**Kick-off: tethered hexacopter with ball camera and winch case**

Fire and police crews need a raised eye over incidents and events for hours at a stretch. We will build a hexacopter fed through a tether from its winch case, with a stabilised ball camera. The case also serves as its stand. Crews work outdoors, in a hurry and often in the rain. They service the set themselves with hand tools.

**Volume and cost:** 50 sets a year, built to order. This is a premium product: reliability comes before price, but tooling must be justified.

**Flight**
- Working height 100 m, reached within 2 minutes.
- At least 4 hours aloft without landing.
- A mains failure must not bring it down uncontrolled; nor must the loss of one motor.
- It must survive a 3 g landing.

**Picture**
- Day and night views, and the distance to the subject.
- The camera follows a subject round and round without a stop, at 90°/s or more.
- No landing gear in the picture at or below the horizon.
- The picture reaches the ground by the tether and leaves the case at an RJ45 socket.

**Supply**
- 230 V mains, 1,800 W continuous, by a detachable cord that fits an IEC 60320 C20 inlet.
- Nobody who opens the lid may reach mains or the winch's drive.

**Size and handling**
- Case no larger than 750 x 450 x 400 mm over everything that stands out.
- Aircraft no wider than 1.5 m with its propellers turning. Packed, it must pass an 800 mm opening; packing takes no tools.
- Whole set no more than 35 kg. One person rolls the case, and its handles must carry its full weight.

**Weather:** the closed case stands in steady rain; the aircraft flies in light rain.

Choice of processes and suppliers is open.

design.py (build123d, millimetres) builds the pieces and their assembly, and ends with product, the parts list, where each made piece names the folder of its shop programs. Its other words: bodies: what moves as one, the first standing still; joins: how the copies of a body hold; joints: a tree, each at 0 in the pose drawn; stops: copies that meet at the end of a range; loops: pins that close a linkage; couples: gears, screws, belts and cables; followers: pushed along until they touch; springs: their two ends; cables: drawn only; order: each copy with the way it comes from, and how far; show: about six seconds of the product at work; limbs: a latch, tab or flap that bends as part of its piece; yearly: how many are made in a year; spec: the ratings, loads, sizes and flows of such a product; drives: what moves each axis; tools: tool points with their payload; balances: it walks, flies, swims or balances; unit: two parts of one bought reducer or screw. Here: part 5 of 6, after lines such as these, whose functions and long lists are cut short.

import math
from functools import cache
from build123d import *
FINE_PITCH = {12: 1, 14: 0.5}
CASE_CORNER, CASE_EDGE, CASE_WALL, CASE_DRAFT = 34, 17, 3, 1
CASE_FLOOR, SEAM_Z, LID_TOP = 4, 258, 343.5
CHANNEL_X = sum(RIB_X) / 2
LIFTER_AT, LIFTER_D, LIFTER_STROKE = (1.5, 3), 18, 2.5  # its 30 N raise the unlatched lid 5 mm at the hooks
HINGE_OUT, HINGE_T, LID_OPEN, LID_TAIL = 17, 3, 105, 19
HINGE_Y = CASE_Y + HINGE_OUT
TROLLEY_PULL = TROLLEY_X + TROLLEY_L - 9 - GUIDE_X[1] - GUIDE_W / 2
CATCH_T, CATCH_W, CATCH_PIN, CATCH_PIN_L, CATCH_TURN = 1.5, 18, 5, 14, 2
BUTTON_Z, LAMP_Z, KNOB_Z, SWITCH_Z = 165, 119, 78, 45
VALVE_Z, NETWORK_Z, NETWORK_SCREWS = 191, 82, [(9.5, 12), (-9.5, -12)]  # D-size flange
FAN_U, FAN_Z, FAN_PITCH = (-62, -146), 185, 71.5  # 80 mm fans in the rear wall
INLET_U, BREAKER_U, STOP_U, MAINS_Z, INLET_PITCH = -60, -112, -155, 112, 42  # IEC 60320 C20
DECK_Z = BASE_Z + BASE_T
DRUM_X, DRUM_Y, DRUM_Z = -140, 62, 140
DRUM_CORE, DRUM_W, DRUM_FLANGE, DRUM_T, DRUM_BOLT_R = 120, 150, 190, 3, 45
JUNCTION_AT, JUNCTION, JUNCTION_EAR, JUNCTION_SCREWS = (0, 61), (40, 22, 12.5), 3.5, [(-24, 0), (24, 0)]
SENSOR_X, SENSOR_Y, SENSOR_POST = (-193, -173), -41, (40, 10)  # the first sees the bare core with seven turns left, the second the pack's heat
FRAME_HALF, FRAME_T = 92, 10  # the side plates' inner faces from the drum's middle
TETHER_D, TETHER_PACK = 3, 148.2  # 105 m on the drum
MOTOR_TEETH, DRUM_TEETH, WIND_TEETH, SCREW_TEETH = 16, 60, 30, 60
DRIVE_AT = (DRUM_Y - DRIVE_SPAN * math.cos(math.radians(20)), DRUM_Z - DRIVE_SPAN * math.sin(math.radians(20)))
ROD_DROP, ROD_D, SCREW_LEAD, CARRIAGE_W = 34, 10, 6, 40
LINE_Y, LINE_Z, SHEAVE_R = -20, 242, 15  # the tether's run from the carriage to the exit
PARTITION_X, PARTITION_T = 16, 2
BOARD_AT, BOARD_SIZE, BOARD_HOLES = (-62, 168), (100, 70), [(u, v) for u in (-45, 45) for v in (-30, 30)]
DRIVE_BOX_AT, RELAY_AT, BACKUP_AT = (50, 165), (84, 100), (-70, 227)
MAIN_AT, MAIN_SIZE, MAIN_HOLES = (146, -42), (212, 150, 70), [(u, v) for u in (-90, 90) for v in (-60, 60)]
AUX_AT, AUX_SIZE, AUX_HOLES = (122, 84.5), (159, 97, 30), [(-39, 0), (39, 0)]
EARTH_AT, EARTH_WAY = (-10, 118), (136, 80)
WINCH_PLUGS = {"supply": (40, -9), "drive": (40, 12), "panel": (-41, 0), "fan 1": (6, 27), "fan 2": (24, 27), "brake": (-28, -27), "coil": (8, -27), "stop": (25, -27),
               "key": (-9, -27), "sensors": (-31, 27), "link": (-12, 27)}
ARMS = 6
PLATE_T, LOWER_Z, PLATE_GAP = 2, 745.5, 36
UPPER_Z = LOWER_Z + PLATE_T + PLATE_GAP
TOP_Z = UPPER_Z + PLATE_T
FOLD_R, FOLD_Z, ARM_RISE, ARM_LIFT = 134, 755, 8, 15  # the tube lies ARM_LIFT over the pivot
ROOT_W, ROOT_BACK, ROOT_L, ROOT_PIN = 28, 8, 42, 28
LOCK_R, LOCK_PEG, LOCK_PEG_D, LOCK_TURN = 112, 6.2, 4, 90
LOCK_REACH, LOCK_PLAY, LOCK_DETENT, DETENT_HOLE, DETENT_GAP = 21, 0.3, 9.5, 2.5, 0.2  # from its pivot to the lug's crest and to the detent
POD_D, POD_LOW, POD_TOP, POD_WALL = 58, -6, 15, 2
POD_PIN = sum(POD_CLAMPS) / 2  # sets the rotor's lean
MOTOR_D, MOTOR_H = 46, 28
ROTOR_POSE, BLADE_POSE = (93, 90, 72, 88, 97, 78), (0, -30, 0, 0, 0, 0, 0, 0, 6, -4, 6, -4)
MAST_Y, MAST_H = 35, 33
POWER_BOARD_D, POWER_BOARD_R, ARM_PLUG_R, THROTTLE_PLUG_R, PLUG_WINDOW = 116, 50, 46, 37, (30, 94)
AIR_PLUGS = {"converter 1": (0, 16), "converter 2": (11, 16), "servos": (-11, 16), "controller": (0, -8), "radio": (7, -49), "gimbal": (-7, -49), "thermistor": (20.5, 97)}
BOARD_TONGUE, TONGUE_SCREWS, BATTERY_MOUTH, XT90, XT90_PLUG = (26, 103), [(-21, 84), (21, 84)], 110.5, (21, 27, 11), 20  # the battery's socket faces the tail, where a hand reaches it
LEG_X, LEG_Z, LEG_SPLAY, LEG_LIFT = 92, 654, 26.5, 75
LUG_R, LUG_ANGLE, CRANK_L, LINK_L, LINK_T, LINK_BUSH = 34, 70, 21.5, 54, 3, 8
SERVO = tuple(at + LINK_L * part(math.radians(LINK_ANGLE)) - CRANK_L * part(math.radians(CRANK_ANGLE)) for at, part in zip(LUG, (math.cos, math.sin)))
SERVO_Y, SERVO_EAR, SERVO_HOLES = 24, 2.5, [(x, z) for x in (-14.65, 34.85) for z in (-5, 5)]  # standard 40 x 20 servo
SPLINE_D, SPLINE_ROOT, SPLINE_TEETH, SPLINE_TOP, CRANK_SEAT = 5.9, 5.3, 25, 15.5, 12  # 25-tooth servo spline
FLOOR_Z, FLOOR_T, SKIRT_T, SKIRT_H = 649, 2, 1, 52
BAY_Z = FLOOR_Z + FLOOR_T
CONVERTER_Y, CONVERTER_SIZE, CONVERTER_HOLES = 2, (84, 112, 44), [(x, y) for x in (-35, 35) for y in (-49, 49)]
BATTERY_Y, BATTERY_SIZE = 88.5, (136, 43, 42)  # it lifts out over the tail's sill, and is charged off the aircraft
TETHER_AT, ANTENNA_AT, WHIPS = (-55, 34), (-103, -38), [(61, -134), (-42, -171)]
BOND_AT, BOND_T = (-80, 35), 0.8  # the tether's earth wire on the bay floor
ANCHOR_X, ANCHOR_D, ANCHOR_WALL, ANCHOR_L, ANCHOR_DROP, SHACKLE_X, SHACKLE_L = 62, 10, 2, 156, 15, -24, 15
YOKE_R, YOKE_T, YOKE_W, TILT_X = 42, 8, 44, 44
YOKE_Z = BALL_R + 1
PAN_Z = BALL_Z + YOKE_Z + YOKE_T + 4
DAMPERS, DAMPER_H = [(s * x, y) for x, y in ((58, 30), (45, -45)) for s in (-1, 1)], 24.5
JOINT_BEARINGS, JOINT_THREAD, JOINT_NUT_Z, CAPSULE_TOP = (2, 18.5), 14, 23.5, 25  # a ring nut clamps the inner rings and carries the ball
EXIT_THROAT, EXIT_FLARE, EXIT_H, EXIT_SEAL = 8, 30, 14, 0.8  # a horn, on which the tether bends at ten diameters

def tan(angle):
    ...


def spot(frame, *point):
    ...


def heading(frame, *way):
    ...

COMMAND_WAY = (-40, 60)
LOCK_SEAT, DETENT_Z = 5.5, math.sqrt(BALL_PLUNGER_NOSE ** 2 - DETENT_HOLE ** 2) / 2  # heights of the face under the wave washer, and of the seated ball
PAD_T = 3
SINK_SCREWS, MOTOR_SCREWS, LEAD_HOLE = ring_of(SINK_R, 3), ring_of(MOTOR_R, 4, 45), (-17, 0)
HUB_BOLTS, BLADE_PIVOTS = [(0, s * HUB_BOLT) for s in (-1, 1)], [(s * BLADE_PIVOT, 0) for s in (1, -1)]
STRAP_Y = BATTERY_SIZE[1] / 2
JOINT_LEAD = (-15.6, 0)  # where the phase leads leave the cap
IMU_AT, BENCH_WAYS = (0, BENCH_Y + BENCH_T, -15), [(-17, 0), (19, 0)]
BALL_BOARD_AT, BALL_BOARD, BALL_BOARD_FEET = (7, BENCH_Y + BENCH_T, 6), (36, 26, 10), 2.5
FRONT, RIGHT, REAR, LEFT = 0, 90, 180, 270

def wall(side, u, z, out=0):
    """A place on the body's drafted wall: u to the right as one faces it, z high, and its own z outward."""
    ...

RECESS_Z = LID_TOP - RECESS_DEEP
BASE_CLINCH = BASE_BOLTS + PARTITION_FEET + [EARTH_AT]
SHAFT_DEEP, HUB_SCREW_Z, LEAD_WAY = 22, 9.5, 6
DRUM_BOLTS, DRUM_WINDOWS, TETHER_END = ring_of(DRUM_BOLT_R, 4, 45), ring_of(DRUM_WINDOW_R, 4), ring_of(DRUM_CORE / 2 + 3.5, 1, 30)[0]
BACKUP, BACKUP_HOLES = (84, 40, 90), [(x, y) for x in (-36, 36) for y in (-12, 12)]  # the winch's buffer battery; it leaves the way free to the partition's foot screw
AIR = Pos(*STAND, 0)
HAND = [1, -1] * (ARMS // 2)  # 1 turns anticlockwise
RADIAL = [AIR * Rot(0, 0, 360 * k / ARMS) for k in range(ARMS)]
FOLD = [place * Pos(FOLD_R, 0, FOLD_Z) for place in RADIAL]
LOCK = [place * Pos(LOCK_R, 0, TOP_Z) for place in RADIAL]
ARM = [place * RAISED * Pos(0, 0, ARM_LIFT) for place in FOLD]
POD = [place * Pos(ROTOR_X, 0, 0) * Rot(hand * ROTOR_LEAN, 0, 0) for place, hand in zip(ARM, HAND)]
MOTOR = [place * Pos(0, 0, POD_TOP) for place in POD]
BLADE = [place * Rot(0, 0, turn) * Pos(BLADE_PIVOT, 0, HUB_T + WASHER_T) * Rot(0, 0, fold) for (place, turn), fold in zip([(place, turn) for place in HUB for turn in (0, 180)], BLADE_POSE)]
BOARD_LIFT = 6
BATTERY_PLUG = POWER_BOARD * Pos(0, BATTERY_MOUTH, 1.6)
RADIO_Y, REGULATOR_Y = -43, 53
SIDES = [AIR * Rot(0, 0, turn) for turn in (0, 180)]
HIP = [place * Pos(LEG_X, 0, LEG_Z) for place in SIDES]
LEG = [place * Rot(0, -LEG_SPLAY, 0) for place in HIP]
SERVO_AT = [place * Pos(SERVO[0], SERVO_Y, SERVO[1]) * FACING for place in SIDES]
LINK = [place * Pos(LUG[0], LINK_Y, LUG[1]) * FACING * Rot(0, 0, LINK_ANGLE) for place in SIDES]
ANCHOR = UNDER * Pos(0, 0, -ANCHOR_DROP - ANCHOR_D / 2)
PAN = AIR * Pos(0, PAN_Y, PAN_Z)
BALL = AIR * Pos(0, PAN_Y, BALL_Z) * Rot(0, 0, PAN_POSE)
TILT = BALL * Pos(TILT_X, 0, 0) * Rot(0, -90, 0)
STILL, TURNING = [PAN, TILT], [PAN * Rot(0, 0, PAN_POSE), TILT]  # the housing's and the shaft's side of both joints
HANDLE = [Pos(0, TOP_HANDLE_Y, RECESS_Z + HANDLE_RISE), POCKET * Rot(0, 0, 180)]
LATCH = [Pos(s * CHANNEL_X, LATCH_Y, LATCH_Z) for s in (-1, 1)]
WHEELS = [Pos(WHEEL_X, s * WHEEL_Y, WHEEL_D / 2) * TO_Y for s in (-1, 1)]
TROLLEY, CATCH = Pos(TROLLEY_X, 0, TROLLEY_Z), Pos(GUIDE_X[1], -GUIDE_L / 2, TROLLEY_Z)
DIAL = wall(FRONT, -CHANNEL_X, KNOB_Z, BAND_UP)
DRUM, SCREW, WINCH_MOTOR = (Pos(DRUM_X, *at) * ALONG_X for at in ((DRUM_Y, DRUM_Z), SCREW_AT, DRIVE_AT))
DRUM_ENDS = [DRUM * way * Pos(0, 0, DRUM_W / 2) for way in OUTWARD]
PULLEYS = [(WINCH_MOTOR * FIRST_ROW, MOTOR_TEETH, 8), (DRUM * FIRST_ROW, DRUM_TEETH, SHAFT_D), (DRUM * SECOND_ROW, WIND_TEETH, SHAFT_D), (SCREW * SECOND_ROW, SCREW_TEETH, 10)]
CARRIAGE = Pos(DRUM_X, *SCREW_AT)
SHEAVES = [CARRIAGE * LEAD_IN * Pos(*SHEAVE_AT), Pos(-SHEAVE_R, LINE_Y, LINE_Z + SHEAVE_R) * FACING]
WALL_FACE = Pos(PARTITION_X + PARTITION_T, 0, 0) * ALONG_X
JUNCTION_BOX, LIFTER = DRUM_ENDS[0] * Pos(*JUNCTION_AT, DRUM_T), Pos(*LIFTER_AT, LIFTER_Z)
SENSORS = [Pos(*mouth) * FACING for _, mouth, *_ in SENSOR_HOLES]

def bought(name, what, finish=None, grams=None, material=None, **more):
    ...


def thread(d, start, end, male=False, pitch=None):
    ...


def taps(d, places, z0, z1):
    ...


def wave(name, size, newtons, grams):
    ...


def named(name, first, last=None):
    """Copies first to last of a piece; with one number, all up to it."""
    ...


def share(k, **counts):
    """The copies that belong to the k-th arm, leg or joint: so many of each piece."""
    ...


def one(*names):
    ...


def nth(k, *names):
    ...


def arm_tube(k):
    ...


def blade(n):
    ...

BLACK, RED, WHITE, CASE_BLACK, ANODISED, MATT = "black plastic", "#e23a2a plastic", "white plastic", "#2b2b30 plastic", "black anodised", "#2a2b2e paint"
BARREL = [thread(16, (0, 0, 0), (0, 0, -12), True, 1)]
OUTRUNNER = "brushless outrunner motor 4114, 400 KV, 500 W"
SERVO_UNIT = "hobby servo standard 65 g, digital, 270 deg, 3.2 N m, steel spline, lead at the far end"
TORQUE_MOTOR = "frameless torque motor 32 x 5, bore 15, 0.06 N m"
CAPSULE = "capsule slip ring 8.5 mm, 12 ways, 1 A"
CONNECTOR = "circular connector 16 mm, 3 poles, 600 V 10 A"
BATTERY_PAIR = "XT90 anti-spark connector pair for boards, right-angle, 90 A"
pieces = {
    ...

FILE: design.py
    **bought("Motor stator", OUTRUNNER, "#1c1c1e anodised", 92, threads=taps(3, MOTOR_SCREWS, 0, 4.5)), **bought("Motor bell", OUTRUNNER, ANODISED, 66, threads=taps(3, HUB_BOLTS, MOTOR_H, MOTOR_H - 4)),
    **bought("Leg servo", SERVO_UNIT, BLACK, 64), **bought("Servo spline", SERVO_UNIT, "steel", 2, threads=taps(3, [(0, 0)], SPLINE_TOP, SPLINE_TOP - 6)),
    **bought("Leg spring", "extension spring 0.9 x 7, free length 60, stainless, 0.52 N/mm", "stainless steel", 5, "stainless steel 304"),
    **bought("Air converter", "DC-DC converter 400 V to 25.5 V, 1500 W, with fuse, output diode, safety switch, data coupler and fan", ANODISED, 700, threads=taps(3, CONVERTER_HOLES, 0, 8)),
    **bought("Battery", "lithium polymer pack 6S 22.2 V 3300 mAh 40C, with protection board and thermistor", BLACK, 520),
    **bought("Battery socket", BATTERY_PAIR, "yellow plastic", 7), **bought("Battery plug", BATTERY_PAIR, "yellow plastic", 8),
    **bought("Battery strap", "hook-and-loop strap 20 wide", "black fabric", 4, "fabric", flexible=True),
    **bought("Tether socket", CONNECTOR, "nickel", 11, "brass", threads=BARREL), **bought("Tether plug", CONNECTOR, "nickel", 13, "brass"),
    **bought("Shackle", "snap link 2.5 x 30, stainless", "stainless steel", 4, "stainless steel 316"),
    **bought("Rod antenna", "rod antenna 2.4 GHz, 115 mm, M5 stud", BLACK, 12, threads=[thread(5, (0, 0, 0), (0, 0, 5), True)]),
    **bought("Video antenna", "stub antenna 5.8 GHz, M3 stud", "nickel", 2, threads=[thread(3, (0, 0, 0), (0, 0, 4), True)]),
    **bought("Damper", "silicone vibration mount 12 x 24.5, M3, two tapped holes", "black rubber", 4, "silicone", threads=taps(3, [(0, 0)], 0, 7) + taps(3, [(0, 0)], DAMPER_H, DAMPER_H - 7)),
    **bought("Gimbal controller", "two-axis gimbal controller 18 to 36 V, 15 W", BLACK, 25),
    **bought("Gimbal stator", TORQUE_MOTOR, "copper", 22), **bought("Gimbal rotor", TORQUE_MOTOR, "steel", 10),
    **bought("Encoder ring", "magnetic encoder ring 21, bore 15", "dark grey plastic", 2), **bought("Encoder reader", "magnetic encoder reader 14 bit, 5 V", "green plastic", 0.2),
    **bought("Capsule body", CAPSULE, BLACK, 3), **bought("Capsule stub", CAPSULE, "brass", 1),
    **{name: bought(name, what, BLACK, grams, threads=taps(2, [(-6, 0), (6, 0)], 0, 6))[name] for name, what, grams in
       (("Day camera", "zoom camera module 10x, 12 V 3 W", 75), ("Thermal camera", "thermal camera core 640 x 512, 5 V 1 W", 42), ("Rangefinder", "laser rangefinder module, 5 V 1 W", 30))},
    **bought("Ball board", "payload interface module 18 to 36 V: motor driver, 12 V and 5 V out, two video inputs to Ethernet", "green plastic", 14),
    **bought("Joint nut", "slotted ring nut M14x0.5, 17.5 x 4", "stainless steel", 2.6, "stainless steel 303", threads=[thread(JOINT_THREAD, (0, 0, 0), (0, 0, 4), pitch=FINE_PITCH[JOINT_THREAD])]),
    **wave("Joint wave washer", "20 x 23.7, 0.2 strip", 20, 0.2),
    **bought("Inertial sensor", "inertial sensor board, 5 V", "green plastic", 2),
    **bought("Day window", "optical window 24 x 1.5, coated", "#15151a glass", 1.7, "glass"), **bought("Thermal window", "germanium window 18 x 1.5", "#101418 glass", 2, "germanium"),
    **bought("Laser window", "optical window 12 x 1.5, coated", "#36443c glass", 0.4, "glass"),
}

SIX, TWO = range(ARMS), range(2)
CAMERA_NAMES, WINDOW_NAMES = one("Day camera", "Thermal camera", "Rangefinder"), one("Day window", "Thermal window", "Laser window")


def joint_still(k):
    return share(k, Joint_housing=1, Joint_cap=1, Joint_screw=4, Gimbal_stator=1, Joint_bearing_outer=2, Joint_wave_washer=1, Capsule_stub=1, Encoder_bridge=1, Encoder_reader=1, Bridge_screw=2, Lead_grommet=1)


def joint_turning(k):
    return share(k, Joint_shaft=1, Joint_bearing_inner=2, Output_screw=4, Gimbal_rotor=1, Joint_nut=1, Encoder_ring=1, Capsule_body=1)


# which sheet holds which of the M3 clinch nuts
SHEET_NUTS = {"Partition-1": named("Sheet nut", 4), "Lower plate-1": named("Sheet nut", 5, 10), "Upper plate-1": named("Sheet nut", 11, 26),
              "Nose skirt-1": named("Sheet nut", 27, 30), "Tail skirt-1": named("Sheet nut", 31, 34), "Bay floor-1": named("Sheet nut", 35, 39)}

bodies = {
    "case": one("Case body"),
    "lid": one("Case lid", "Lid gasket", "Exit guide", "Exit seal", "Tether wiper") + share(0, Handle_pin=2, Exit_screw=3),
    "lifter": one("Lifter pin"),
    **{f"latch {k + 1}": nth(k, "Latch") for k in TWO},
    **{name: nth(k, "Handle grip", "Right handle arm", "Left handle arm") for k, name in enumerate(("top handle", "end handle"))},
    **{f"wheel {k + 1}": nth(k, "Wheel", "Tyre") for k in TWO},
    "trolley": one("Trolley grip", "Trolley stop") + named("Trolley tube", 2),
    "dial": one("Dial shaft", "Tension knob"),
    "drum": one("Drum shaft", "Drum core", "Shaft grommet", "Core grommet", "Junction box", "Wound tether", "Slip ring rotor", "Drum pulley", "Wind pulley") + named("Pulley set screw", 2, 3)
    + share(0, Drum_hub=2, Drum_flange=2, Flange_screw=8, Hub_set_screw=2, Drum_bearing_inner=2, Drum_wave_washer=2, Junction_screw=2),
    "winch rotor": one("Winch motor shaft", "Motor pulley", "Pulley set screw"),
    "wind screw": one("Wind screw", "Screw pulley") + ["Pulley set screw-4"] + named("Screw bearing inner", 2),
    "carriage": one("Carriage", "Wind nut", "Sheave race", "Sheave screw", "Sheave nut"),
    **{f"sheave {k + 1}": nth(k, "Sheave") for k in TWO},
    "airframe": one("Lower plate", "Upper plate", "Fairing", "Mast", "Mast screw", "Satellite receiver", "Controller pad", "Flight controller", "Power board", "Radio", "Servo regulator",
                    "Bay floor", "Nose skirt", "Tail skirt", "Air converter", "Battery", "Battery strap", "Tether socket", "Tether plug", "Socket nut", "Bond tag", "Bond screw", "Anchor bar",
                    "Battery socket", "Battery plug", "Rod antenna", "Gimbal plate", "Gimbal controller")
    + share(0, Hinge_block=6, Block_screw=48, Fold_bolt=6, Fold_sleeve=6, Fold_spring=6, Fold_nut=6, Lock_washer=6, Lock_screw=6, Lock_nut=6, Loom_grommet=6, Nose_cover=2, Side_cover=4, Cover_screw=12, Fairing_screw=4, Radio_screw=4,
            Leg_base=2, Leg_base_screw=8, Leg_bolt=2, Leg_nut=2, Leg_servo=2, Crank_bush=4, Servo_screw=8, Bay_post=4, Post_screw=8, Skirt_screw=8, Converter_screw=4, Anchor_spacer=2, Anchor_screw=2,
            Anchor_pin=2, Video_antenna=2, Damper=4, Damper_screw=8) + named("Sheet nut", 5, 39) + ["Clinch nut-10"] + named("Board spacer", 5, 10) + named("Board screw", 5, 10) + joint_still(0),
    **{f"lock {k + 1}": nth(k, "Arm lock", "Lock plunger") for k in SIX},
    **{f"detent {k + 1}": nth(k, "Detent ball") for k in SIX},
    **{f"arm {k + 1}": share(k, Arm_root=1, Fold_washer=2, Root_pin=1, Motor_pod=1, Pod_pin=1, Pod_screw=2, Pod_nut=2, Motor_seat=1, Heat_sink=1, Arm_lens=1, Speed_controller=1, Sink_screw=3,
                              Motor_stator=1, Motor_screw=4) + [arm_tube(k)] for k in SIX},
    **{f"rotor {k + 1}": share(k, Motor_bell=1, Prop_hub=1, Prop_strap=1, Hub_screw=2, Blade_screw=2, Blade_bush=2, Blade_washer=2, Blade_wave_washer=2) for k in SIX},
    **{f"blade {n + 1}": [blade(n)] for n in range(2 * ARMS)},
    **{f"leg {k + 1}": share(k, Leg_knuckle=1, Leg_tube=1, Leg_pin=2, Skid_tee=1, Skid=1, Skid_buffer=2, Spring_collar=1, Collar_screw=1, Collar_nut=1, Brass_insert=1,
                              Link_pin=1, Lug_bolt=1, Lug_nut=1) + share(k, Link_bush=2)[:1] for k in TWO},
    **{f"crank {k + 1}": nth(k, "Servo crank", "Servo spline", "Spline screw", "Crank screw") + share(k, Link_bush=2)[1:] for k in TWO},
    **{f"link {k + 1}": nth(k, "Leg link", "Spring pin", "Leg spring") for k in TWO},
    "shackle": one("Shackle"),
    "yoke": one("Yoke", "Yoke cap") + joint_turning(0) + joint_turning(1),
    "ball": one("Camera bench", "Ball board", "Inertial sensor", "Ball front", "Ball back") + CAMERA_NAMES + WINDOW_NAMES + share(0, Camera_screw=6, Ball_screw=3) + joint_still(1),
}


def joined(how, first, *others):
    return [[other, first, how] for other in others]


def pairs(how, k, *names):
    """Joins between the k-th copies of the pieces, two by two."""
    return [[*nth(k, a, b), how] for a, b in zip(names[::2], names[1::2])]


joins = [
    *joined("press", "Case body-1", *share(0, Hinge_pin=2, Latch_pin=2, Wheel_axle=1), *named("Handle pin", 3, 4)),
    *joined("press", "Case lid-1", *named("Handle pin", 2), "Lid gasket-1"),
    *[j for k in TWO for j in pairs("glue", k, "Right handle arm", "Handle grip", "Left handle arm", "Handle grip") + pairs("press", k, "Tyre", "Wheel")],
    *joined("glue", "Trolley grip-1", *named("Trolley tube", 2)), *joined("glue", "Trolley stop-1", *named("Trolley tube", 2)),
    *pairs("glue", 0, "Lamp", "Control panel"), *pairs("press", 0, "Tension knob", "Dial shaft", "Catch pin", "Trolley catch"), *joined("press", "Chassis-1", *named("Clinch nut", len(BASE_CLINCH))),
    *[j for k, frame in enumerate(one("Left frame", "Right frame")) for j in joined("press", frame, *nth(k, "Drum bearing outer", "Screw bearing outer"))],
    *[j for sheet, nuts in SHEET_NUTS.items() for j in joined("press", sheet, *nuts)], ["Clinch nut-10", "Bay floor-1", "press"],
    *pairs("press", 0, "Shaft grommet", "Drum shaft", "Shaft grommet", "Drum hub", "Core grommet", "Drum flange", "Partition grommet", "Partition", "Tether wiper", "Exit guide"),
    *[j for k in SIX for j in pairs("press", k, "Loom grommet", "Hinge block")],
    *[j for k in TWO for j in pairs("press", k, "Lead grommet", "Joint cap")], *joined("glue", "Anchor bar-1", *named("Anchor pin", 2)),
    # these four inner rings are a push fit, shut in between shoulders and side plates
    *joined("press", "Drum shaft-1", *named("Drum bearing inner", 2)), *joined("press", "Wind screw-1", *named("Screw bearing inner", 2)),
    *joined("glue", "Drum core-1", *named("Drum hub", 2)),
    *pairs("glue", 0, "Slip ring rotor", "Drum shaft", "Wind nut", "Carriage"), *pairs("snap", 0, "Yoke cap", "Yoke"), *pairs("solder", 0, "Battery socket", "Power board"),
    # double-sided tape, which peels off for a change
    *pairs("glue", 0, "Satellite receiver", "Mast", "Controller pad", "Upper plate", "Flight controller", "Controller pad",
           "Servo regulator", "Lower plate", "Gimbal controller", "Gimbal plate", "Inertial sensor", "Camera bench", "Ball board", "Camera bench"),
    *pairs("tie", 0, "Battery strap", "Battery", "Battery strap", "Bay floor"), *joined("glue", "Ball front-1", *WINDOW_NAMES),
    *[j for k in SIX for j in pairs("glue", k, "Speed controller", "Heat sink", "Arm lens", "Heat sink", "Motor seat", "Motor pod", "Pod pin", "Motor pod")
      + joined("glue", f"Arm root-{k + 1}", arm_tube(k), *share(k, Root_pin=1, Fold_washer=2)) + joined("clamp", arm_tube(k), f"Motor pod-{k + 1}")],
    *[j for k in TWO for j in pairs("glue", k, "Leg tube", "Leg knuckle", "Leg tube", "Skid tee", "Skid", "Skid tee") + pairs("clamp", k, "Spring collar", "Leg tube")
      + joined("press", f"Skid-{k + 1}", *share(k, Skid_buffer=2)) + joined("press", f"Leg base-{k + 1}", *share(k, Crank_bush=2))
      + [[pin, piece, "glue"] for pin, piece in zip(share(k, Leg_pin=2), nth(k, "Leg knuckle", "Skid tee"))]
      + pairs("press", k, "Brass insert", "Spring collar")],  # the insert is melted in
    *[j for k in TWO for j in pairs("glue", k, "Gimbal stator", "Joint housing", "Gimbal rotor", "Joint shaft", "Encoder ring", "Joint nut", "Capsule body", "Joint shaft",
                                    "Capsule stub", "Encoder bridge", "Encoder reader", "Encoder bridge")
      + joined("press", f"Joint shaft-{k + 1}", *share(k, Joint_bearing_inner=2))
      + joined("press", f"Joint housing-{k + 1}", share(k, Joint_bearing_outer=2)[0])],
]


def hinge(name, on, moves, frame, axis=(0, 0, 1), travel=None, **more):
    return {"name": name, "type": "hinge", "on": on, "moves": moves, "at": spot(frame, 0, 0, 0), "axis": heading(frame, *axis), **({"range": travel} if travel else {}), **more}


def slide(name, on, moves, frame, axis, travel, **more):
    return {**hinge(name, on, moves, frame, axis, travel, **more), "type": "slide"}


CLIMB = 1000
FOLD_END = (83, 98, 98, 83, 85.5, 85.5)  # the side arms come to rest on the legs, the front ones on the bay
BLADE_FOLD, CRANK_TURN, LATCH_TURN = 105, 157.5, 14
WIND_TRAVEL = FRAME_HALF - CARRIAGE_W / 2
ALOFT = {"climb": CLIMB}
joints = [
    # The aircraft flies free on its rotors and draws the tether after it
    slide("climb", "case", "airframe", AIR * Pos(0, 0, LID_TOP), (0, 0, 1), [0, CLIMB], loose=True, holds_by="load"),
    *[hinge(f"lock {k + 1}", "airframe", f"lock {k + 1}", LOCK[k], travel=[0, LOCK_TURN], holds_by=nth(k, "Lock washer", "Arm lock")) for k in SIX],
    *[slide(f"detent {k + 1}", f"lock {k + 1}", f"detent {k + 1}", LOCK[k] * Pos(LOCK_DETENT, 0, DETENT_Z), (0, 0, 1), [0, 0.85]) for k in SIX],
    *[hinge(f"fold {k + 1}", "airframe", f"arm {k + 1}", FOLD[k], (0, 1, 0), [0, FOLD_END[k]], after={f"lock {k + 1}": LOCK_TURN, **ALOFT}, holds_by=nth(k, "Arm lock", "Arm root")) for k in SIX],  # unlocked, an arm sinks against 0.8 N m of friction
    *[hinge(f"rotor {k + 1}", f"arm {k + 1}", f"rotor {k + 1}", MOTOR[k], (0, 0, HAND[k])) for k in SIX],
    *[hinge(f"blade {n + 1}", f"rotor {n // 2 + 1}", f"blade {n + 1}", BLADE[n], travel=[-BLADE_FOLD - BLADE_POSE[n], BLADE_FOLD - BLADE_POSE[n]], holds_by=[f"Blade wave washer-{n + 1}", blade(n)]) for n in range(2 * ARMS)],
    *[hinge(f"retract {k + 1}", "airframe", f"crank {k + 1}", SERVO_AT[k], travel=[0, CRANK_TURN], after=ALOFT) for k in TWO],
    *[hinge(f"link {k + 1}", f"crank {k + 1}", f"link {k + 1}", LINK[k] * Pos(LINK_L, 0, 0)) for k in TWO],
    *[hinge(f"leg {k + 1}", "airframe", f"leg {k + 1}", HIP[k], (0, -1, 0), [-0.3, LEG_LIFT], after=ALOFT) for k in TWO],  # it dips as the crank passes centre
    hinge("shackle", "airframe", "shackle", ANCHOR * Pos(SHACKLE_X, 0, 0), (1, 0, 0), [-60, 60], slack=True),
    hinge("pan", "airframe", "yoke", PAN), hinge("tilt", "yoke", "ball", BALL, (1, 0, 0)),
    hinge("drum", "case", "drum", DRUM), hinge("winch rotor", "case", "winch rotor", WINCH_MOTOR), hinge("wind screw", "case", "wind screw", SCREW),
    slide("guide", "case", "carriage", CARRIAGE, (1, 0, 0), [-WIND_TRAVEL, WIND_TRAVEL]),  # the screw turns it back 1 mm short of each side plate
    hinge("sheave 1", "carriage", "sheave 1", SHEAVES[0]), hinge("sheave 2", "case", "sheave 2", SHEAVES[1]),
    *[hinge(f"latch {k + 1}", "case", f"latch {k + 1}", LATCH[k], (1, 0, 0), [0, LATCH_TURN]) for k in TWO],
    hinge("lid", "case", "lid", Pos(0, HINGE_Y, SEAM_Z), (-1, 0, 0), [0, LID_OPEN], after={"latch 1": LATCH_TURN, "latch 2": LATCH_TURN, **ALOFT}, holds_by="hand"),
    slide("lifter", "case", "lifter", LIFTER, (0, 0, 1), [0, LIFTER_STROKE]),
    *[hinge(name, on, name, HANDLE[k], (1, 0, 0), [0, 90], holds_by="hand") for k, (name, on) in enumerate((("top handle", "lid"), ("end handle", "case")))],
    slide("trolley", "case", "trolley", TROLLEY, (-1, 0, 0), [0, TROLLEY_PULL], after={"trolley catch": CATCH_TURN}, holds_by=one("Catch pin", "Trolley tube")),
    *[hinge(f"wheel {k + 1}", "case", f"wheel {k + 1}", WHEELS[k]) for k in TWO],
    hinge("dial", "case", "dial", DIAL),
]


def stop(joint, at, *between):
    return {"joint": joint, "at": at, "between": list(between)}


stops = [
    *[stop(f"lock {k + 1}", at, f"Arm lock-{k + 1}", "Upper plate-1") for k in SIX for at in (0, LOCK_TURN)],
    *[stop(f"fold {k + 1}", 0, *nth(k, "Arm root", "Hinge block")) for k in SIX],
    *[stop(f"retract {k + 1}", 0, *nth(k, "Servo crank", "Leg base")) for k in TWO],
    stop("guide", -WIND_TRAVEL, *one("Carriage", "Left frame")), stop("guide", WIND_TRAVEL, *one("Carriage", "Right frame")),
    stop("trolley", 0, *one("Trolley grip", "Trolley guide")), stop("trolley", TROLLEY_PULL, "Trolley stop-1", "Trolley guide-2"),
    stop("lid", LID_OPEN, *one("Case lid", "Case body")),
]

WINCH_RATIO = DRUM_TEETH / MOTOR_TEETH
drives = [
    *[{"joint": f"rotor {k + 1}", "by": nth(k, "Motor stator", "Motor bell"), "rated": 0.3, "peak": 0.5, "speed": 48000} for k in SIX],
    *[{"joint": f"retract {k + 1}", "by": nth(k, "Leg servo", "Servo spline"), "rated": 1.1, "peak": 3.2, "speed": 31} for k in TWO],
    *[{"joint": name, "by": nth(k, "Gimbal stator", "Gimbal rotor"), "rated": 0.06, "peak": 0.15, "speed": 120} for k, name in enumerate(("pan", "tilt"))],
    {"joint": "drum", "by": one("Winch motor", "Winch motor shaft"), "rated": round(0.32 * WINCH_RATIO * 0.95, 2), "peak": 2.2, "speed": 1200, "brake": True},
]


def put(copies, frame=Location(), way=(0, 0, 1), travel=40):
    return {"put": [copies] if isinstance(copies, str) else copies, "from": [round(v, 5) for v in heading(frame, *way)], "travel": travel}


def first(copies):
    return {"put": [copies] if isinstance(copies, str) else copies}


def group(name, *steps):
    return {"group": name, "steps": list(steps)}


UP, DOWN, EAST, WEST, NORTH, SOUTH, HERE = (0, 0, 1), (0, 0, -1), (1, 0, 0), (-1, 0, 0), (0, 1, 0), (0, -1, 0), Location()


def arm_steps(k):
    pod = POD[k]
    return [group(f"sink {k + 1}", first(nth(k, "Heat sink")), put(nth(k, "Arm lens"), pod, DOWN), put(nth(k, "Speed controller"), pod)),
            group(f"arm {k + 1}", first(nth(k, "Motor pod")), put(nth(k, "Motor seat"), pod, DOWN), put(nth(k, "Motor stator", "Motor bell"), pod), put(share(k, Motor_screw=4), pod, DOWN),
                  put(f"@sink {k + 1}", pod, DOWN), put(share(k, Sink_screw=3), pod, DOWN), put(arm_tube(k), pod, WEST, 60),
                  put(share(k, Pod_pin=1, Pod_screw=2), pod, SOUTH), put(share(k, Pod_nut=2), pod, NORTH), put(nth(k, "Arm root"), pod, WEST, 60), put([f"Root pin-{k + 1}", f"Fold washer-{2 * k + 1}"], ARM[k], SOUTH),
                  put(f"Fold washer-{2 * k + 2}", ARM[k], NORTH),
                  put(nth(k, "Prop hub"), pod), put(share(k, Blade_bush=2), pod), put(share(k, Blade_washer=2), pod), put([blade(2 * k), blade(2 * k + 1)], pod), put(share(k, Blade_wave_washer=2), pod),
                  put(nth(k, "Prop strap"), pod), put(share(k, Hub_screw=2, Blade_screw=2), pod))]


def fit_arm(k):
    return [put(f"@arm {k + 1}", FOLD[k], EAST), put(nth(k, "Fold sleeve"), FOLD[k], SOUTH, 12), put(nth(k, "Fold spring"), FOLD[k], SOUTH, 12),
            put(nth(k, "Fold bolt"), FOLD[k], SOUTH, 52), put(nth(k, "Fold nut"), FOLD[k], NORTH, 12)]


def leg_steps(k):
    leg, pins, inserts, buffers = LEG[k], share(k, Leg_pin=2), nth(k, "Brass insert"), share(k, Skid_buffer=2)
    return group(f"leg {k + 1}", first(nth(k, "Leg tube")), put(nth(k, "Spring collar"), leg, UP, 130), put(nth(k, "Collar screw"), leg, SOUTH), put(nth(k, "Collar nut"), leg, NORTH),
                 put(nth(k, "Leg knuckle"), leg), put(nth(k, "Skid tee"), leg, DOWN, 70), put(pins + inserts, leg, SOUTH), put(nth(k, "Skid"), leg, SOUTH, 260),
                 put(buffers[0], leg, SOUTH), put([buffers[1], *nth(k, "Lug nut")], leg, NORTH))


def leg_base_steps(k):
    side, bushes = SIDES[k], share(k, Crank_bush=2)
    return group(f"leg base {k + 1}", first(nth(k, "Leg base")), put(bushes[0], side, NORTH), put(bushes[1], side, SOUTH), put(nth(k, "Servo crank"), side, SOUTH),
                 put(nth(k, "Leg servo", "Servo spline"), side, NORTH), put(nth(k, "Spline screw"), side, SOUTH), put(share(k, Servo_screw=4), side, NORTH))


def fit_leg(k):
    side = SIDES[k]
    return [put(f"@leg {k + 1}", LEG[k], DOWN, 60), put(nth(k, "Leg bolt"), side, SOUTH, 42), put(nth(k, "Leg nut"), side, NORTH, 12),
            put(share(k, Link_bush=2), side, SOUTH, 10), put(nth(k, "Leg link"), side, SOUTH, 10), put(nth(k, "Crank screw", "Lug bolt"), side, SOUTH, 37),
            put(nth(k, "Leg spring"), side, SOUTH, 10), put(nth(k, "Link pin", "Spring pin"), side, SOUTH, 15)]

def joint_steps(k):
    frame, outer, inner = STILL[k], share(k, Joint_bearing_outer=2), share(k, Joint_bearing_inner=2)
    return [group(f"cap {k + 1}", first(nth(k, "Joint cap")), put(nth(k, "Lead grommet"), frame)),
            group(f"bridge {k + 1}", first(nth(k, "Encoder bridge")), put(nth(k, "Encoder reader"), frame, DOWN)),
            group(f"joint {k + 1}", first(nth(k, "Joint housing")), put([outer[0], inner[0]], frame), put(nth(k, "Joint shaft"), frame, DOWN), put(nth(k, "Gimbal stator", "Gimbal rotor"), frame),
                  put([outer[1], inner[1]], frame), put(nth(k, "Joint nut", "Joint wave washer"), frame),
                  put(f"@cap {k + 1}", frame), put(nth(k, "Encoder ring"), frame), put(nth(k, "Capsule body", "Capsule stub"), frame), put(f"@bridge {k + 1}", frame), put(share(k, Bridge_screw=2), frame))]


def fit_sheave(k):
    return [put(nth(k, "Sheave", "Sheave race"), SHEAVES[k]), put(nth(k, "Sheave screw"), SHEAVES[k]), put(nth(k, "Sheave nut"), SHEAVES[k], DOWN, 12)]


def handle_steps(k):
    return group(f"handle {k + 1}", first(nth(k, "Handle grip")), put(nth(k, "Right handle arm"), HANDLE[k], EAST), put(nth(k, "Left handle arm"), HANDLE[k], WEST))


def fit_handle(k):
    pins = share(k, Handle_pin=2)
    return [put(f"@handle {k + 1}", HANDLE[k]), put(pins[0], HANDLE[k], EAST, 26), put(pins[1], HANDLE[k], WEST, 26)]


FRONT_WALL, REAR_WALL = wall(FRONT, 0, SEAM_Z), wall(REAR, 0, SEAM_Z)
order = [
    group("left frame", first("Left frame-1"), put(one("Drum bearing outer", "Drum bearing inner"), HERE, EAST), put(one("Screw bearing outer", "Screw bearing inner"), HERE, EAST)),
    group("right frame", first("Right frame-1"), put(nth(1, "Drum bearing outer", "Drum bearing inner"), HERE, WEST), put(nth(1, "Screw bearing outer", "Screw bearing inner"), HERE, WEST),
          put(one("Winch motor", "Winch motor shaft"), HERE, WEST), put(named("Winch motor washer", 4), HERE, EAST), put(named("Winch motor screw", 4), HERE, EAST)),
    group("left flange", first("Drum flange-1"), put(one("Core grommet", "Junction box"), HERE, WEST), put(named("Junction screw", 2), HERE, WEST)),
    group("drum", first("Drum core-1"), *[put(copies, DRUM_ENDS[k]) for k, flange in enumerate(("@left flange", "Drum flange-2")) for copies in (nth(k, "Drum hub"), flange, share(k, Flange_screw=4))],
          put("Drum shaft-1", HERE, EAST, 210), put("Shaft grommet-1", travel=15), *[put(nth(k, "Hub set screw"), DRUM_ENDS[k], EAST, 12) for k in TWO],
          *[put(nth(k, "Drum wave washer"), DRUM_ENDS[k], travel=60) for k in TWO], {"put": ["Wound tether-1"], "in_place": "wound"}),
    group("carriage", first("Carriage-1"), put(one("Wind screw", "Wind nut"), HERE, EAST, 130), *fit_sheave(0),
          put("Guide rod-1", HERE, EAST, 130)),
    group("winch", first("@left frame"), put("@drum", HERE, EAST), put("@carriage", HERE, EAST), put("Guide rod-2", HERE, EAST), put("@right frame", HERE, EAST, 70),
          put(named("Rod screw", 2), HERE, WEST), put(named("Rod screw", 3, 4), HERE, EAST), put(one("Slip ring", "Slip ring rotor"), HERE, WEST), put(named("Slip ring screw", 3), HERE, WEST),
          put(one("Motor pulley", "Drum pulley"), HERE, EAST, 50), put(one("Wind pulley", "Screw pulley"), HERE, EAST),
          *[put(nth(k, "Pulley set screw"), PULLEYS[k][0], EAST, 15) for k in range(4)], {"put": ["Drive belt-1"], "in_place": "threaded"}, {"put": ["Wind belt-1"], "in_place": "threaded"}),
    group("bracket", first("Sheave bracket-1"), put(one("Lid lifter", "Lifter pin"), HERE, DOWN)),
    group("sensors", first("Sensor post-1"), put(one("End sensor", "Heat sensor"), HERE, SOUTH), put(named("Sensor nut", 2), HERE, SOUTH)),
    group("partition", first("Partition-1"), put(SHEET_NUTS["Partition-1"], HERE, WEST), put(named("Board spacer", 4) + one("Winch drive", "Contactor", "Partition grommet"), HERE, EAST), put("Winch board-1", HERE, EAST), put(named("Board screw", 4), HERE, EAST),
          put("Buffer battery-1", HERE, EAST), put(named("Unit screw", 7, 14), HERE, WEST), put("@bracket", HERE, WEST), put(named("Bracket screw", 2), HERE, EAST),
          *fit_sheave(1)),
    group("chassis", first("Chassis-1"), put(named("Clinch nut", 6)), put(named("Clinch nut", 7, 9), HERE, DOWN), put("Earth tag-1"), put("Earth screw-1"), put("@winch"),
          {"put": ["@sensors"], "path": [[0, 0, 2], [0, 5, 0], [0, 0, 230]]}, put(share(0, Frame_bolt=6, Sensor_post_screw=2), HERE, DOWN),
          put(one("Tether supply", "Winch supply", "Mains filter") + named("Guard post", 3)), put(share(0, Unit_screw=6, Supply_screw=2, Guard_screw=3), HERE, DOWN),
          put("@partition", travel=230), put(named("Partition screw", 2))),
    group("trolley", first("Trolley grip-1"), put(named("Trolley tube", 2), HERE, EAST, 60), put("Trolley guide-1", HERE, EAST, 480), put("Trolley guide-2", HERE, EAST, 360), put("Trolley stop-1", HERE, EAST),
          put("Trolley catch-1", HERE, SOUTH), put(named("Catch screw", 2) + ["Catch pin-1"], HERE, SOUTH)),
    *[group(f"wheel {k + 1}", first(nth(k, "Wheel")), put(nth(k, "Tyre"), WHEELS[k])) for k in TWO],
    handle_steps(0), handle_steps(1),
    group("panel", first("Control panel-1"), put("Lamp-1", FRONT_WALL, DOWN), put(one("Dial body", "Dial shaft"), FRONT_WALL, DOWN), put("Dial nut-1", FRONT_WALL), put("Tension knob-1", FRONT_WALL)),
    group("lid", first("Case lid-1"), put("Lid gasket-1", HERE, DOWN), put("Exit seal-1"), put("Exit guide-1"), put(named("Exit screw", 3) + ["Tether wiper-1"], HERE, DOWN), *fit_handle(0)),
    *[step for k in SIX for step in arm_steps(k)], *[leg_steps(k) for k in TWO], *joint_steps(0), *joint_steps(1),
    group("ball front", first("Ball front-1"), put(WINDOW_NAMES, BALL, SOUTH)),
    group("ball", first("Camera bench-1"), put("@joint 2", BALL, WEST, 50), put(named("Joint screw", 5, 8), BALL, EAST), put(CAMERA_NAMES, BALL, SOUTH, 80),
          put(named("Camera screw", 6) + ["Inertial sensor-1"], BALL, NORTH), put("Ball board-1", BALL, NORTH), put("@ball front", BALL, SOUTH, 90), put("Ball back-1", BALL, NORTH, 60), put(named("Ball screw", 3), BALL, NORTH)),
    group("gimbal base", first("Gimbal plate-1"), put("@joint 1"), put(named("Joint screw", 4), HERE, DOWN), put("Gimbal controller-1"), put(named("Damper", 4), HERE, DOWN), put(named("Damper screw", 5, 8))),
    group("anchor", first("Anchor bar-1"), put("Shackle-1", HERE, WEST, 70), put(named("Anchor pin", 2), HERE, SOUTH)),
    *[group(name.lower(), first(f"{name}-1"), put(SHEET_NUTS[f"{name}-1"], travel=10)) for name in ("Nose skirt", "Tail skirt")],
    *[group(f"block {k + 1}", first(nth(k, "Hinge block")), put(nth(k, "Loom grommet"), FOLD[k], WEST)) for k in SIX],
    group("upper plate", first("Upper plate-1"), put(SHEET_NUTS["Upper plate-1"], HERE, DOWN), put(named("Arm lock", 6)), put(named("Lock washer", 6)), put(named("Lock screw", 6)),
          put(named("Lock nut", 6), HERE, DOWN), *[put(nth(k, "Lock plunger", "Detent ball")) for k in SIX]),
    group("bay", first("Bay floor-1"), put(named("Sheet nut", 35, 38) + ["Clinch nut-10"]), put("Sheet nut-39", HERE, DOWN),
          put("@nose skirt"), put("@tail skirt"), put(named("Skirt screw", 8), HERE, DOWN), put("Bond tag-1"), put("Bond screw-1"),
          put(one("Air converter", "Battery"), travel=70), {"put": ["Battery strap-1"], "in_place": "tied"},
          put(named("Converter screw", 4) + share(0, Rod_antenna=1, Video_antenna=2), HERE, DOWN), put(one("Tether socket", "Tether plug"), HERE, DOWN), put("Socket nut-1"),
          put("@gimbal base", travel=70), put(named("Damper screw", 4), HERE, DOWN), put(named("Anchor spacer", 2), HERE, DOWN), put("@anchor", HERE, DOWN), put(named("Anchor screw", 2), HERE, DOWN)),
    group("power board", first("Power board-1"), put(one("Battery socket", "Battery plug"))),
    group("fairing", first("Fairing-1"), put("Mast-1"), put("Mast screw-1", HERE, DOWN), put("Satellite receiver-1")),
    *[leg_base_steps(k) for k in TWO],
    group("aircraft", first("Lower plate-1"), put(SHEET_NUTS["Lower plate-1"], HERE, DOWN), *[put(f"@block {k + 1}") for k in SIX],
          put(named("Block screw", 24) + one("Radio", "Servo regulator") + named("Bay post", 4), HERE, DOWN),
          put("@leg base 1", HERE, DOWN), put("@leg base 2", HERE, DOWN), put(named("Radio screw", 4) + named("Leg base screw", 8) + named("Post screw", 4) + named("Board spacer", 5, 10)),
          put("@power board"), put(named("Board screw", 5, 10)),
          *[step for k in SIX for step in fit_arm(k)],
          put("@upper plate", travel=120), put(named("Block screw", 25, 48) + ["Controller pad-1"]), put("Flight controller-1"),
          put("@fairing"), put(named("Nose cover", 2) + named("Side cover", 4), travel=90), put(named("Cover screw", 12) + named("Fairing screw", 4)),
          *fit_leg(0), *fit_leg(1), put("@bay", HERE, DOWN, 90), put(named("Post screw", 5, 8), HERE, DOWN), put("Yoke-1", HERE, DOWN), put(named("Output screw", 4), HERE, DOWN, 15),
          put("@ball", BALL, (-1, 0, 0), 60), put(named("Output screw", 5, 8), BALL, EAST, 15), put("Yoke cap-1", BALL, EAST, 10)),
    first("Case body-1"),
    put("@wheel 1", HERE, EAST, 70), put("@wheel 2", HERE, EAST, 70), put("Wheel axle-1", HERE, NORTH, 310), *fit_handle(1),
    put("@panel", FRONT_WALL), put("Name plate-1", HERE, SOUTH), put("Socket gasket-1", FRONT_WALL), put(named("Panel screw", 4) + one("Start button", "Main switch", "Vent valve", "Network socket"), FRONT_WALL),
    put(named("Name plate screw", 4), HERE, SOUTH), put(named("Socket screw", 2), FRONT_WALL),
    put(named("Panel nut", 3) + named("Wall nut", 6), FRONT_WALL, DOWN),
    put(one("Breaker", "Stop button", "Mains inlet") + named("Louvre", 4), REAR_WALL), put(named("Panel nut", 4, 5) + share(0, Fan=2, Air_filter=2), REAR_WALL, DOWN),
    put(named("Fan screw", 16) + named("Socket screw", 3, 4), REAR_WALL), put(named("Wall nut", 7, 8), REAR_WALL, DOWN),
    put(named("Chassis spacer", 6), travel=260), {"put": ["@chassis"], "path": [[0, 0, 2], [0, -8, 0], [0, 0, 260]]},  # lowered clear of the rear wall's fittings
    put("@trolley", HERE, DOWN, 45), put(named("Guide bolt", 4) + named("Chassis bolt", 2), HERE, DOWN),
    put("Guard plate-1", travel=60), put(named("Guard screw", 4, 6)),
    put("@lid", travel=60), put("Hinge pin-1", HERE, WEST, 55), put("Hinge pin-2", HERE, EAST, 55),
    put(named("Latch spring", 2), HERE, SOUTH), put(named("Latch", 2), HERE, SOUTH), put("Latch pin-1", HERE, WEST, 55), put("Latch pin-2", HERE, EAST, 55),
    put("@aircraft", travel=100),
]


def via(body, frame, *points):
    return [(body, Vector(spot(frame, *p))) for p in points]


def cable(d, finish, way, *radii):
    """A cable along straight runs from corner to corner, bent where they have room at four diameters, or at the radii given; the last of these holds to its end."""
    ways = [(b - a).normalized() for (_, a), (_, b) in zip(way, way[1:])]
    radii = [*radii, *[radii[-1] if radii else 4 * d] * len(way)]
    wanted = [0, *(radius * tan(a.get_angle(b) / 2) for radius, a, b in zip(radii, ways, ways[1:])), 0]
    room = [min(1, ((b - a).length - 0.2) / max(u + v, 1e-6)) for (_, a), (_, b), u, v in zip(way, way[1:], wanted, wanted[1:])]
    through = [(*way[0], ways[0])]
    for k, (body, corner) in enumerate(way[1:-1], 1):
        cut = wanted[k] * min(room[k - 1], room[k])
        through += [(body, corner - ways[k - 1] * cut, ways[k - 1]), (body, corner + ways[k] * cut, ways[k])][cut < 0.3:]
    through.append((*way[-1], ways[-1]))
    return {"d": d, "finish": finish, "through": [[body, [round(v, 2) for v in at], [round(v, 4) for v in along]] for body, at, along in through]}


def in_case(d, finish, *points):
    return cable(d, finish, via("case", HERE, *points))


def in_frame(d, finish, *points):
    return cable(d, finish, via("airframe", AIR, *points))


def winch_plug(name, out):
    """The first two corners of a lead that leaves the winch board."""
    return [spot(WALL_FACE * Pos(*BOARD_AT), *WINCH_PLUGS[name], BOARD_LIFT + z) for z in (1.6, out)]


def air_plug(name, z):
    return [(*AIR_PLUGS[name], BOARD_Z + 1.6 * (z > BOARD_Z)), (*AIR_PLUGS[name], z)]


def behind(side, u, z, *depths):
    return [spot(wall(side, u, z), 0, 0, -depth) for depth in depths]


def arm_lead(k, d, finish, plug, aside, up):
    """From its plug on the power board, with a bight for the fold, through hinge block, root and tube, over both pins, into the pod. aside and up: its place in the loom."""
    z, crest = FOLD_Z + ARM_LIFT - 1 + up, UPPER_Z - 1.7 + up
    return cable(d, finish, via("airframe", RADIAL[k], (*plug, BOARD_Z + 1.6), (*plug, crest), (58, 9 + 1.3 * aside, crest), (72, 22 + aside, z + 2), (88, 22 + aside, z), (104, aside, z), (FOLD_R - 12, aside, z))
                 + via(f"arm {k + 1}", ARM[k], (10, aside, up), (ROOT_PIN - 4, aside, 3.8 + up)) + via(f"arm {k + 1}", POD[k], (POD_PIN + 4, aside, 3.8 + up), (-44, aside, 2 + up), (-30, aside, 2 + up), (-18, 1.5 * aside, 0.5)), 3.1 * max(d, 3))


YELLOW, BROWN, BLUE, GREEN, GREY = "#e6dc96 plastic", "brown plastic", "blue plastic", "#7fb52b plastic", "grey plastic"
BOARD_Z, EXIT = LOWER_Z + PLATE_T + BOARD_LIFT, (0, LINE_Y, RECESS_Z + 14)
SLEEVE_END, WAY_Y = (-11, -8, 366), -141  # the looms run between the chassis and the front wall
LOOSE_TETHER = [(-31, 15, 405), (-50, 25, 485), (-57, 31, 565)]
TIE, BIGHT = (-58.4, 34, 596), [(-59, 35.5, 622), (-49, 62, 622), (-46, 60, 594), (*TETHER_AT, 594)]  # the load cord is tied below a slack loop, so the plug takes no pull
AUX_TOP, MAIN_TOP, MAIN_FRONT = DECK_Z + AUX_SIZE[2], DECK_Z + MAIN_SIZE[2], MAIN_AT[1] - MAIN_SIZE[1] / 2
TETHER_PLUG, BOARD_BACK = (*TETHER_AT, FLOOR_Z - 22), BALL_BOARD_AT[1] + BALL_BOARD_FEET
CONVERTER_X, BATTERY_BACK, SERVO_LEAD = CONVERTER_SIZE[0] / 2, BATTERY_Y + STRAP_Y, (SERVO[0] + 30.3, SERVO_Y + 22, SERVO[1])

# Rails
#   mains 230 V 12 A, by a cord with a 30 mA residual current plug: inlet, breaker, filter; from there to the fused winch supply, and through the contactor to the tether supply
#     earth: from the inlet to the chassis' stud; from there by the bare posts to the guard plate, and by slip ring and tether to the bay floor
#   400 V 6.3 A, isolated and watched by an insulation monitor: tether supply, slip ring, junction box, tether, air converter; the data from the network socket rides on it
#   24 V 6.5 A on the ground: winch supply to the winch board (1.5 A fuse, key switch; 5 V 0.1 A from its regulator) and, by the contactor's third pole, to the winch drive
#     the buffer battery lies across the winch supply's output and feeds both when the mains fail; key switch and stop button still cut the winch, by the contactor
#   25.5 V 59 A aloft: air converter, by two leads and plugs, to the power board; from there 5 V 0.5 A to the flight controller, and 7.4 V 10 A by the servo regulator
#   battery, 25.2 V full, 54 A in hover: two leads of 8 mm2, XT90 plug, 100 A fuse, shunt and ideal diode to the bus, which never charges it; pulling its plug at the tail switches the aircraft off
#   12 V 0.3 A and 5 V 0.5 A in the ball: from the ball board
#   all leads but the battery's, the arms' and the single cores for mains, earth and the drum's shaft are sheathed cables with their return inside, each drawn as one strand
# Flight: 6.6 kg and 20 N at the shackle hover at 5600 rpm, 0.29 N m a rotor and 1200 W; at 0.5 N m a rotor lifts 25 N
# Winch: 1.14 N m on the drum can pull 15 to 19 N; the board lowers the pull by the weight of the tether paid out, from 15 N to 4 N at 100 m, so that the two stay within 20 N
#   without power the brake slips at 20 N on the tether, so that the lid opens; with its hand release the drum is wound in by the flange
# The case breathes through louvres and filters and drains through its floor; the lid's recess drains over the rear wall, and seal and wiper close the tether's exit
# Drivers and inputs
#   winch motor and its encoder: winch drive (15 A), by two cables along the front wall; its brake: a switch on the winch board
#   two fans and the contactor's coil: switches on the winch board; the stop button lies in the coil's and the brake's feed, and so cuts tether and winch, while the aircraft lands on its battery
#   brake, coil, stop button and key switch: each by a plug of its own series, which fits no other socket of the winch board
#   start button, dial and lamp: the winch board's panel plug; end sensor and heat sensor: its sensor plug; its link to the aircraft: the tether supply's data coupler
#   six rotors (21 A peak each): the speed controller in each pod, by two power leads and a throttle lead, whose plug fits no other socket of the power board; two leg servos: servo regulator, by the red leads, which hands on the flight controller's commands
#   the battery's volts, current and thermistor, and the bus's volts: flight controller, by the power board's plug
#   satellite receiver: flight controller, by the yellow lead; radio: flight controller, gimbal controller and the converter's data coupler, and three antennas by coaxial leads; the converter's fan is inside it
#   pan motor and encoder: gimbal controller; tilt motor, encoder, cameras and inertial sensor: ball board, whose supply, command bus and Ethernet take 8 of the capsules' 12 ways
cables = [
    # tether
    cable(TETHER_D, YELLOW, via("case", HERE, (DRUM_X, DRUM_Y + 23.7, DRUM_Z + 70.1)) + via("carriage", HERE, (DRUM_X, LINE_Y, LINE_Z))
          + via("case", HERE, (0, LINE_Y, LINE_Z), EXIT, SLEEVE_END) + via("case", AIR, LOOSE_TETHER[0]) + via("airframe", AIR, *LOOSE_TETHER[1:], *BIGHT, TETHER_PLUG), SHEAVE_R, SHEAVE_R, EXIT_FLARE, EXIT_FLARE, 40, 130, 500, 13),
    cable(4.6, "black rubber", via("case", HERE, (0, LINE_Y, RECESS_Z - 10), EXIT, SLEEVE_END), EXIT_FLARE),  # its sleeve
    cable(1.2, YELLOW, via("shackle", ANCHOR, (SHACKLE_X, 0, -SHACKLE_L - 4.5)) + via("airframe", AIR, TIE)),  # load cord
    cable(TETHER_D, YELLOW, via("drum", DRUM_ENDS[0], (*TETHER_END, 0), (*TETHER_END, DRUM_T + 9.6)) + via("drum", JUNCTION_BOX, (35, 0, 9.6), (JUNCTION[0] / 2, 0, 9.6)), 9.3),  # its inner end
    *[cable(1.3, colour, via("drum", DRUM_ENDS[0], (x, 0, 20), (x, 0, HUB_SCREW_Z), (x, JUNCTION_AT[1] - JUNCTION[1] / 2, HUB_SCREW_Z)), 4) for x, colour in ((-1.4, RED), (0, GREEN), (1.4, BLACK))],
    in_case(5, RED, (-268, DRUM_Y - 16, DRUM_Z), (-268, -100, 100), (-250, WAY_Y, 100), (0, WAY_Y, 100), (60, -148, 90), (60, MAIN_FRONT, 90)),
    # mains
    in_case(3, GREEN, *behind(REAR, INLET_U, MAINS_Z - 8, 24, 40), (35, *EARTH_WAY), (-10, *EARTH_WAY), (-10, 122.5, 60), (-10, 122.5, DECK_Z + 1)),
    in_case(2, GREEN, (-268, DRUM_Y + 16, DRUM_Z), (-268, 110, DRUM_Z), (-268, 142, 70), (-30, 142, 70), (EARTH_AT[0] - 4.9, EARTH_AT[1] + 3.5, 60), (EARTH_AT[0] - 4.9, EARTH_AT[1] + 3.5, DECK_Z + 1)),
    in_case(3, BROWN, *behind(REAR, INLET_U - 7, MAINS_Z + 5, 24, 39), (80, 126, 138), (112, 126, 138), (112, 152, 138), spot(wall(REAR, BREAKER_U, MAINS_Z), 0, 7, -20)),
    in_case(3, BROWN, *behind(REAR, BREAKER_U, MAINS_Z, 34, 50), (112, 70, 116), (242, 70, 116), (242, 56, 96), (242, 56, AUX_TOP)),
    in_case(3, BLUE, *behind(REAR, INLET_U + 7, MAINS_Z + 5, 24, 41), (75, 128, 92), (217, 110, 92), (217, 56, 92), (217, 56, AUX_TOP)),
    in_case(5, GREY, (238, 108, AUX_TOP), (238, 108, 88), (185, 108, 88), (185, 108, AUX_TOP)),  # live, neutral and earth
    in_case(6, GREY, (224, 84, AUX_TOP), (224, 84, 104), (66, 84, 104)),
    in_case(6, GREY, (66, 66, 108), (90, 66, 108), (100, 50, 134), (100, -10, 134), (100, -10, MAIN_TOP)),
    # 24 V and signals on the ground
    in_case(4, RED, (120, 45, AUX_TOP), (120, 45, 159), *winch_plug("supply", 45)[::-1]),
    in_case(4, RED, (88, 100, AUX_TOP), (88, 100, 90), (66, 100, 90)),
    in_case(4, RED, (PARTITION_X + PARTITION_T + BACKUP[2], -50, BACKUP_AT[1]), (145, -50, BACKUP_AT[1]), (145, 45, BACKUP_AT[1]), (145, 45, AUX_TOP)),  # buffer battery
    in_case(4, RED, (58, 76, 118), (58, 76, 136), (76, 76, 150), (76, 76, 180), (50, 76, 180)),
    in_case(3, GREY, *winch_plug("drive", 40), (64, 20, 180), (50, 20, 180)),
    in_case(5, BLACK, (-160, DRIVE_AT[0], DRIVE_AT[1] + 28), (-160, DRIVE_AT[0], 136), (-120, WAY_Y, 136), (72, WAY_Y, 126), (72, 30, 140), (50, 30, 140)),
    in_case(4, GREY, (-153, DRIVE_AT[0], DRIVE_AT[1] + 28), (-153, DRIVE_AT[0], 144), (-112, WAY_Y, 144), (80, WAY_Y, 134), (80, 44, 146), (50, 44, 146)),
    in_case(3, BLUE, *winch_plug("brake", 32), (56, WAY_Y + 5, 152), (-105, WAY_Y + 5, 152), (-147, DRIVE_AT[0], 152), (-147, DRIVE_AT[0], DRIVE_AT[1] + 28)),
    in_case(2.5, BLUE, *winch_plug("coil", 30), (58, 58, 128), (58, 58, 118)),
    in_case(3, RED, *winch_plug("stop", 66), (155, 100, 141), *behind(REAR, STOP_U, MAINS_Z, 50, 30)),
    *[in_case(2.5, BLACK, *winch_plug(f"fan {k + 1}", 40 + 6 * k), *behind(REAR, u, FAN_Z + 39, 60, CASE_WALL + 25)) for k, u in enumerate(FAN_U)],
    *[in_case(2, GREY, *winch_plug("panel", 24), (48, WAY_Y + 4, 168), (-190, WAY_Y + 4, 168), *behind(FRONT, -CHANNEL_X, z, 37, depth)) for z, depth in ((BUTTON_Z, 21.5), (LAMP_Z, 6), (KNOB_Z, 11))],
    in_case(3, RED, *winch_plug("key", 36), (60, WAY_Y - 6, 118), (-190, WAY_Y - 6, 118), (-190, -150, SWITCH_Z), (7 - CHANNEL_X, -150, SWITCH_Z)),
    *[in_case(3, GREY, *winch_plug("sensors", 28), (52, WAY_Y + 4, 195), (x, WAY_Y + 4, 195), (x, -104, DRUM_Z), spot(place, 0, 0, 24)) for x, place in zip(SENSOR_X, SENSORS)],
    in_case(3, GREY, *winch_plug("link", 70), (94, -74, MAIN_TOP)),
    in_case(5, BLUE, *behind(FRONT, CHANNEL_X, NETWORK_Z, 22.2, 44), (CHANNEL_X, -125, 135), (CHANNEL_X, -85, 135), (CHANNEL_X, -85, MAIN_TOP)),  # with a right-angle plug at the socket
    # aircraft
    in_frame(3, RED, (*TETHER_AT, FLOOR_Z + 16), (*TETHER_AT, 678), (-CONVERTER_X, TETHER_AT[1], 678)),
    in_frame(1.5, GREEN, (TETHER_AT[0] - 5, TETHER_AT[1], FLOOR_Z + 16), (TETHER_AT[0] - 5, TETHER_AT[1], 676), (BOND_AT[0], BOND_AT[1] + 4, 676), (BOND_AT[0], BOND_AT[1] + 4, BAY_Z + BOND_T)),
    in_frame(6, RED, (CONVERTER_X, 34, 664), (62, 34, 664), (62, 34, 712), (24, 34, 712), *air_plug("converter 1", 712)[::-1]),
    in_frame(6, RED, (CONVERTER_X, 16, 670), (62, 20, 670), (62, 20, 720), *air_plug("converter 2", 720)[::-1]),
    *[cable(5, colour, via("airframe", BATTERY_PLUG, (x, XT90_PLUG, XT90[2] / 2), (x, 42, XT90[2] / 2)) + via("airframe", AIR, (x + 40, 140, 682), (x + 40, BATTERY_BACK, 682))) for x, colour in ((-5.5, BLACK), (5.5, RED))],
    in_frame(1.5, GREY, *air_plug("thermistor", 772), (24, 126, 772), (58, 126, 682), (58, BATTERY_BACK, 682)),
    in_frame(2.5, BLUE, (-CONVERTER_X, 0, 675), (-52, 0, 675), (-52, -20, 735), (-28, -20, 735)),
    *[arm_lead(k, *lead) for k in SIX for lead in ((3, RED, (ARM_PLUG_R, 2.5), 1.8, 0), (3, BLACK, (ARM_PLUG_R, -2.5), -1.8, 0), (1.5, GREY, (THROTTLE_PLUG_R, 0), 0, 2.2))],
    *[cable(3, BLACK, via(f"arm {k + 1}", POD[k], (*LEAD_HOLE, 2), (*LEAD_HOLE, POD_TOP))) for k in SIX],
    in_frame(3, GREY, *air_plug("controller", 778), (40, 26, 778), (34, 48, 778), (34, 48, 802), (4, 40, 802), (4, 18, 802)),
    in_frame(2.5, GREY, (-5, 18, 802), (-5, 40, 802), (*COMMAND_WAY, 802), (*COMMAND_WAY, 738), (-28, COMMAND_WAY[1], 738)),  # the legs' commands
    in_frame(3, GREY, (-13, 18, 800), (-13, 34, 800), (-40, 34, 800), (-66, 6, 800), (-66, 6, 760), (-66, -45, 760), (-20, -88, 760), (-20, -88, 733), (-20, -72, 733)),  # to the radio
    in_frame(2, YELLOW, (13, MAST_Y - 19, 881), (13, 3, 881), (17, 4, 846), (17, 21, 820), (14, 21, TOP_Z + PAD_T + 8)),
    in_frame(3, GREY, *air_plug("radio", 768), (10, -88, 768), (10, -88, 733), (10, -72, 733)),
    in_frame(2, BLACK, (-28, -32, 730), (-56, -32, 730), (-56, -32, 680), (*ANTENNA_AT, 680), (*ANTENNA_AT, FLOOR_Z + 5)),
    *[in_frame(2, BLACK, (s * 28, -60, 730), (s * 45, -60, 730), (*at, 695), (*at, FLOOR_Z + 4)) for s, at in zip((1, -1), WHIPS)],
    in_frame(3, RED, *air_plug("servos", 720), (-11, REGULATOR_Y, 720), (-11, REGULATOR_Y, LOWER_Z - 14)),
    in_frame(2.2, RED, (28, 45, 738), (141, 45, 738), (141, *SERVO_LEAD[1:]), SERVO_LEAD),
    cable(2.2, RED, via("airframe", SIDES[1], (28, -45, 738), (42, -45, 738), (42, 54, 738), (141, 54, 738), (141, *SERVO_LEAD[1:]), SERVO_LEAD)),
    # gimbal
    in_frame(3, GREY, (16, -67, PAN_Z + 27), (23, -67, 705), (16, -67, LOWER_Z - 24)),  # video and commands, by the radio
    in_frame(3, GREY, *air_plug("gimbal", 768), (-10, -82, 768), (-10, -82, PAN_Z + 27)),
    cable(1.6, BLACK, via("airframe", PAN, (JOINT_LEAD[0], 36, 27), (JOINT_LEAD[0], 36, 37), (*JOINT_LEAD, 37), (*JOINT_LEAD, 16.9))),
    cable(1, GREY, via("airframe", PAN, (4, 13, 26.6), (12, 13, 26.6), (12, 28, 25))),
    cable(1.3, GREY, via("airframe", PAN, (6, 36, 27), (6, 36, 41), (0, 0, 41), (0, 0, CAPSULE_TOP))),
    cable(1.3, GREY, via("yoke", PAN, (0, 0, 7)) + via("yoke", BALL, (0, 0, YOKE_Z + 4.3), (TILT_X + 6.6, 0, YOKE_Z + 4.3), (TILT_X + 6.6, 0, 0), (TILT_X - 7, 0, 0)), 8),
    cable(1.3, GREY, via("ball", TILT, (0, 0, CAPSULE_TOP), (0, 0, 29.2), (0, 19, 29.2), (0, 25, 26), (0, BOARD_BACK, 26)), 4),
    cable(1.2, BLACK, via("ball", TILT, (*JOINT_LEAD, 16.9), (*JOINT_LEAD, 26.5), (JOINT_LEAD[0], 12, 26.5), (-6, 22, 26.5), (-6, BOARD_BACK, 26.5)), 4),
    cable(0.8, GREY, via("ball", TILT, (4, 13, 26.6), (7, 13, 26.6), (7, BOARD_BACK, 26.6))),
    *[cable(1.2, GREY, via("ball", BALL, *way, (way[-1][0], 35, way[-1][2]), (BALL_BOARD_AT[0] - BALL_BOARD[0] / 2, 35, way[-1][2])), 3.7) for way in
      ([(-9, 15, 4), (-15, 15, 4)], [(-23, 15, 0), (-19, 15, 0)], [(-10.5, 12, -24), (-15, 12, -24), (-15, 12, -4)])],
    cable(1, GREY, via("ball", BALL, (10, 32.5, IMU_AT[2]), (15, 32.5, IMU_AT[2]), (15, 32.5, BALL_BOARD_AT[2] - BALL_BOARD[1] / 2))),
]

SPIN = {f"rotor {k + 1}": 1 for k in SIX}


def flying(turns, **more):
    return {**{name: 360 * turns for name in SPIN}, **more}
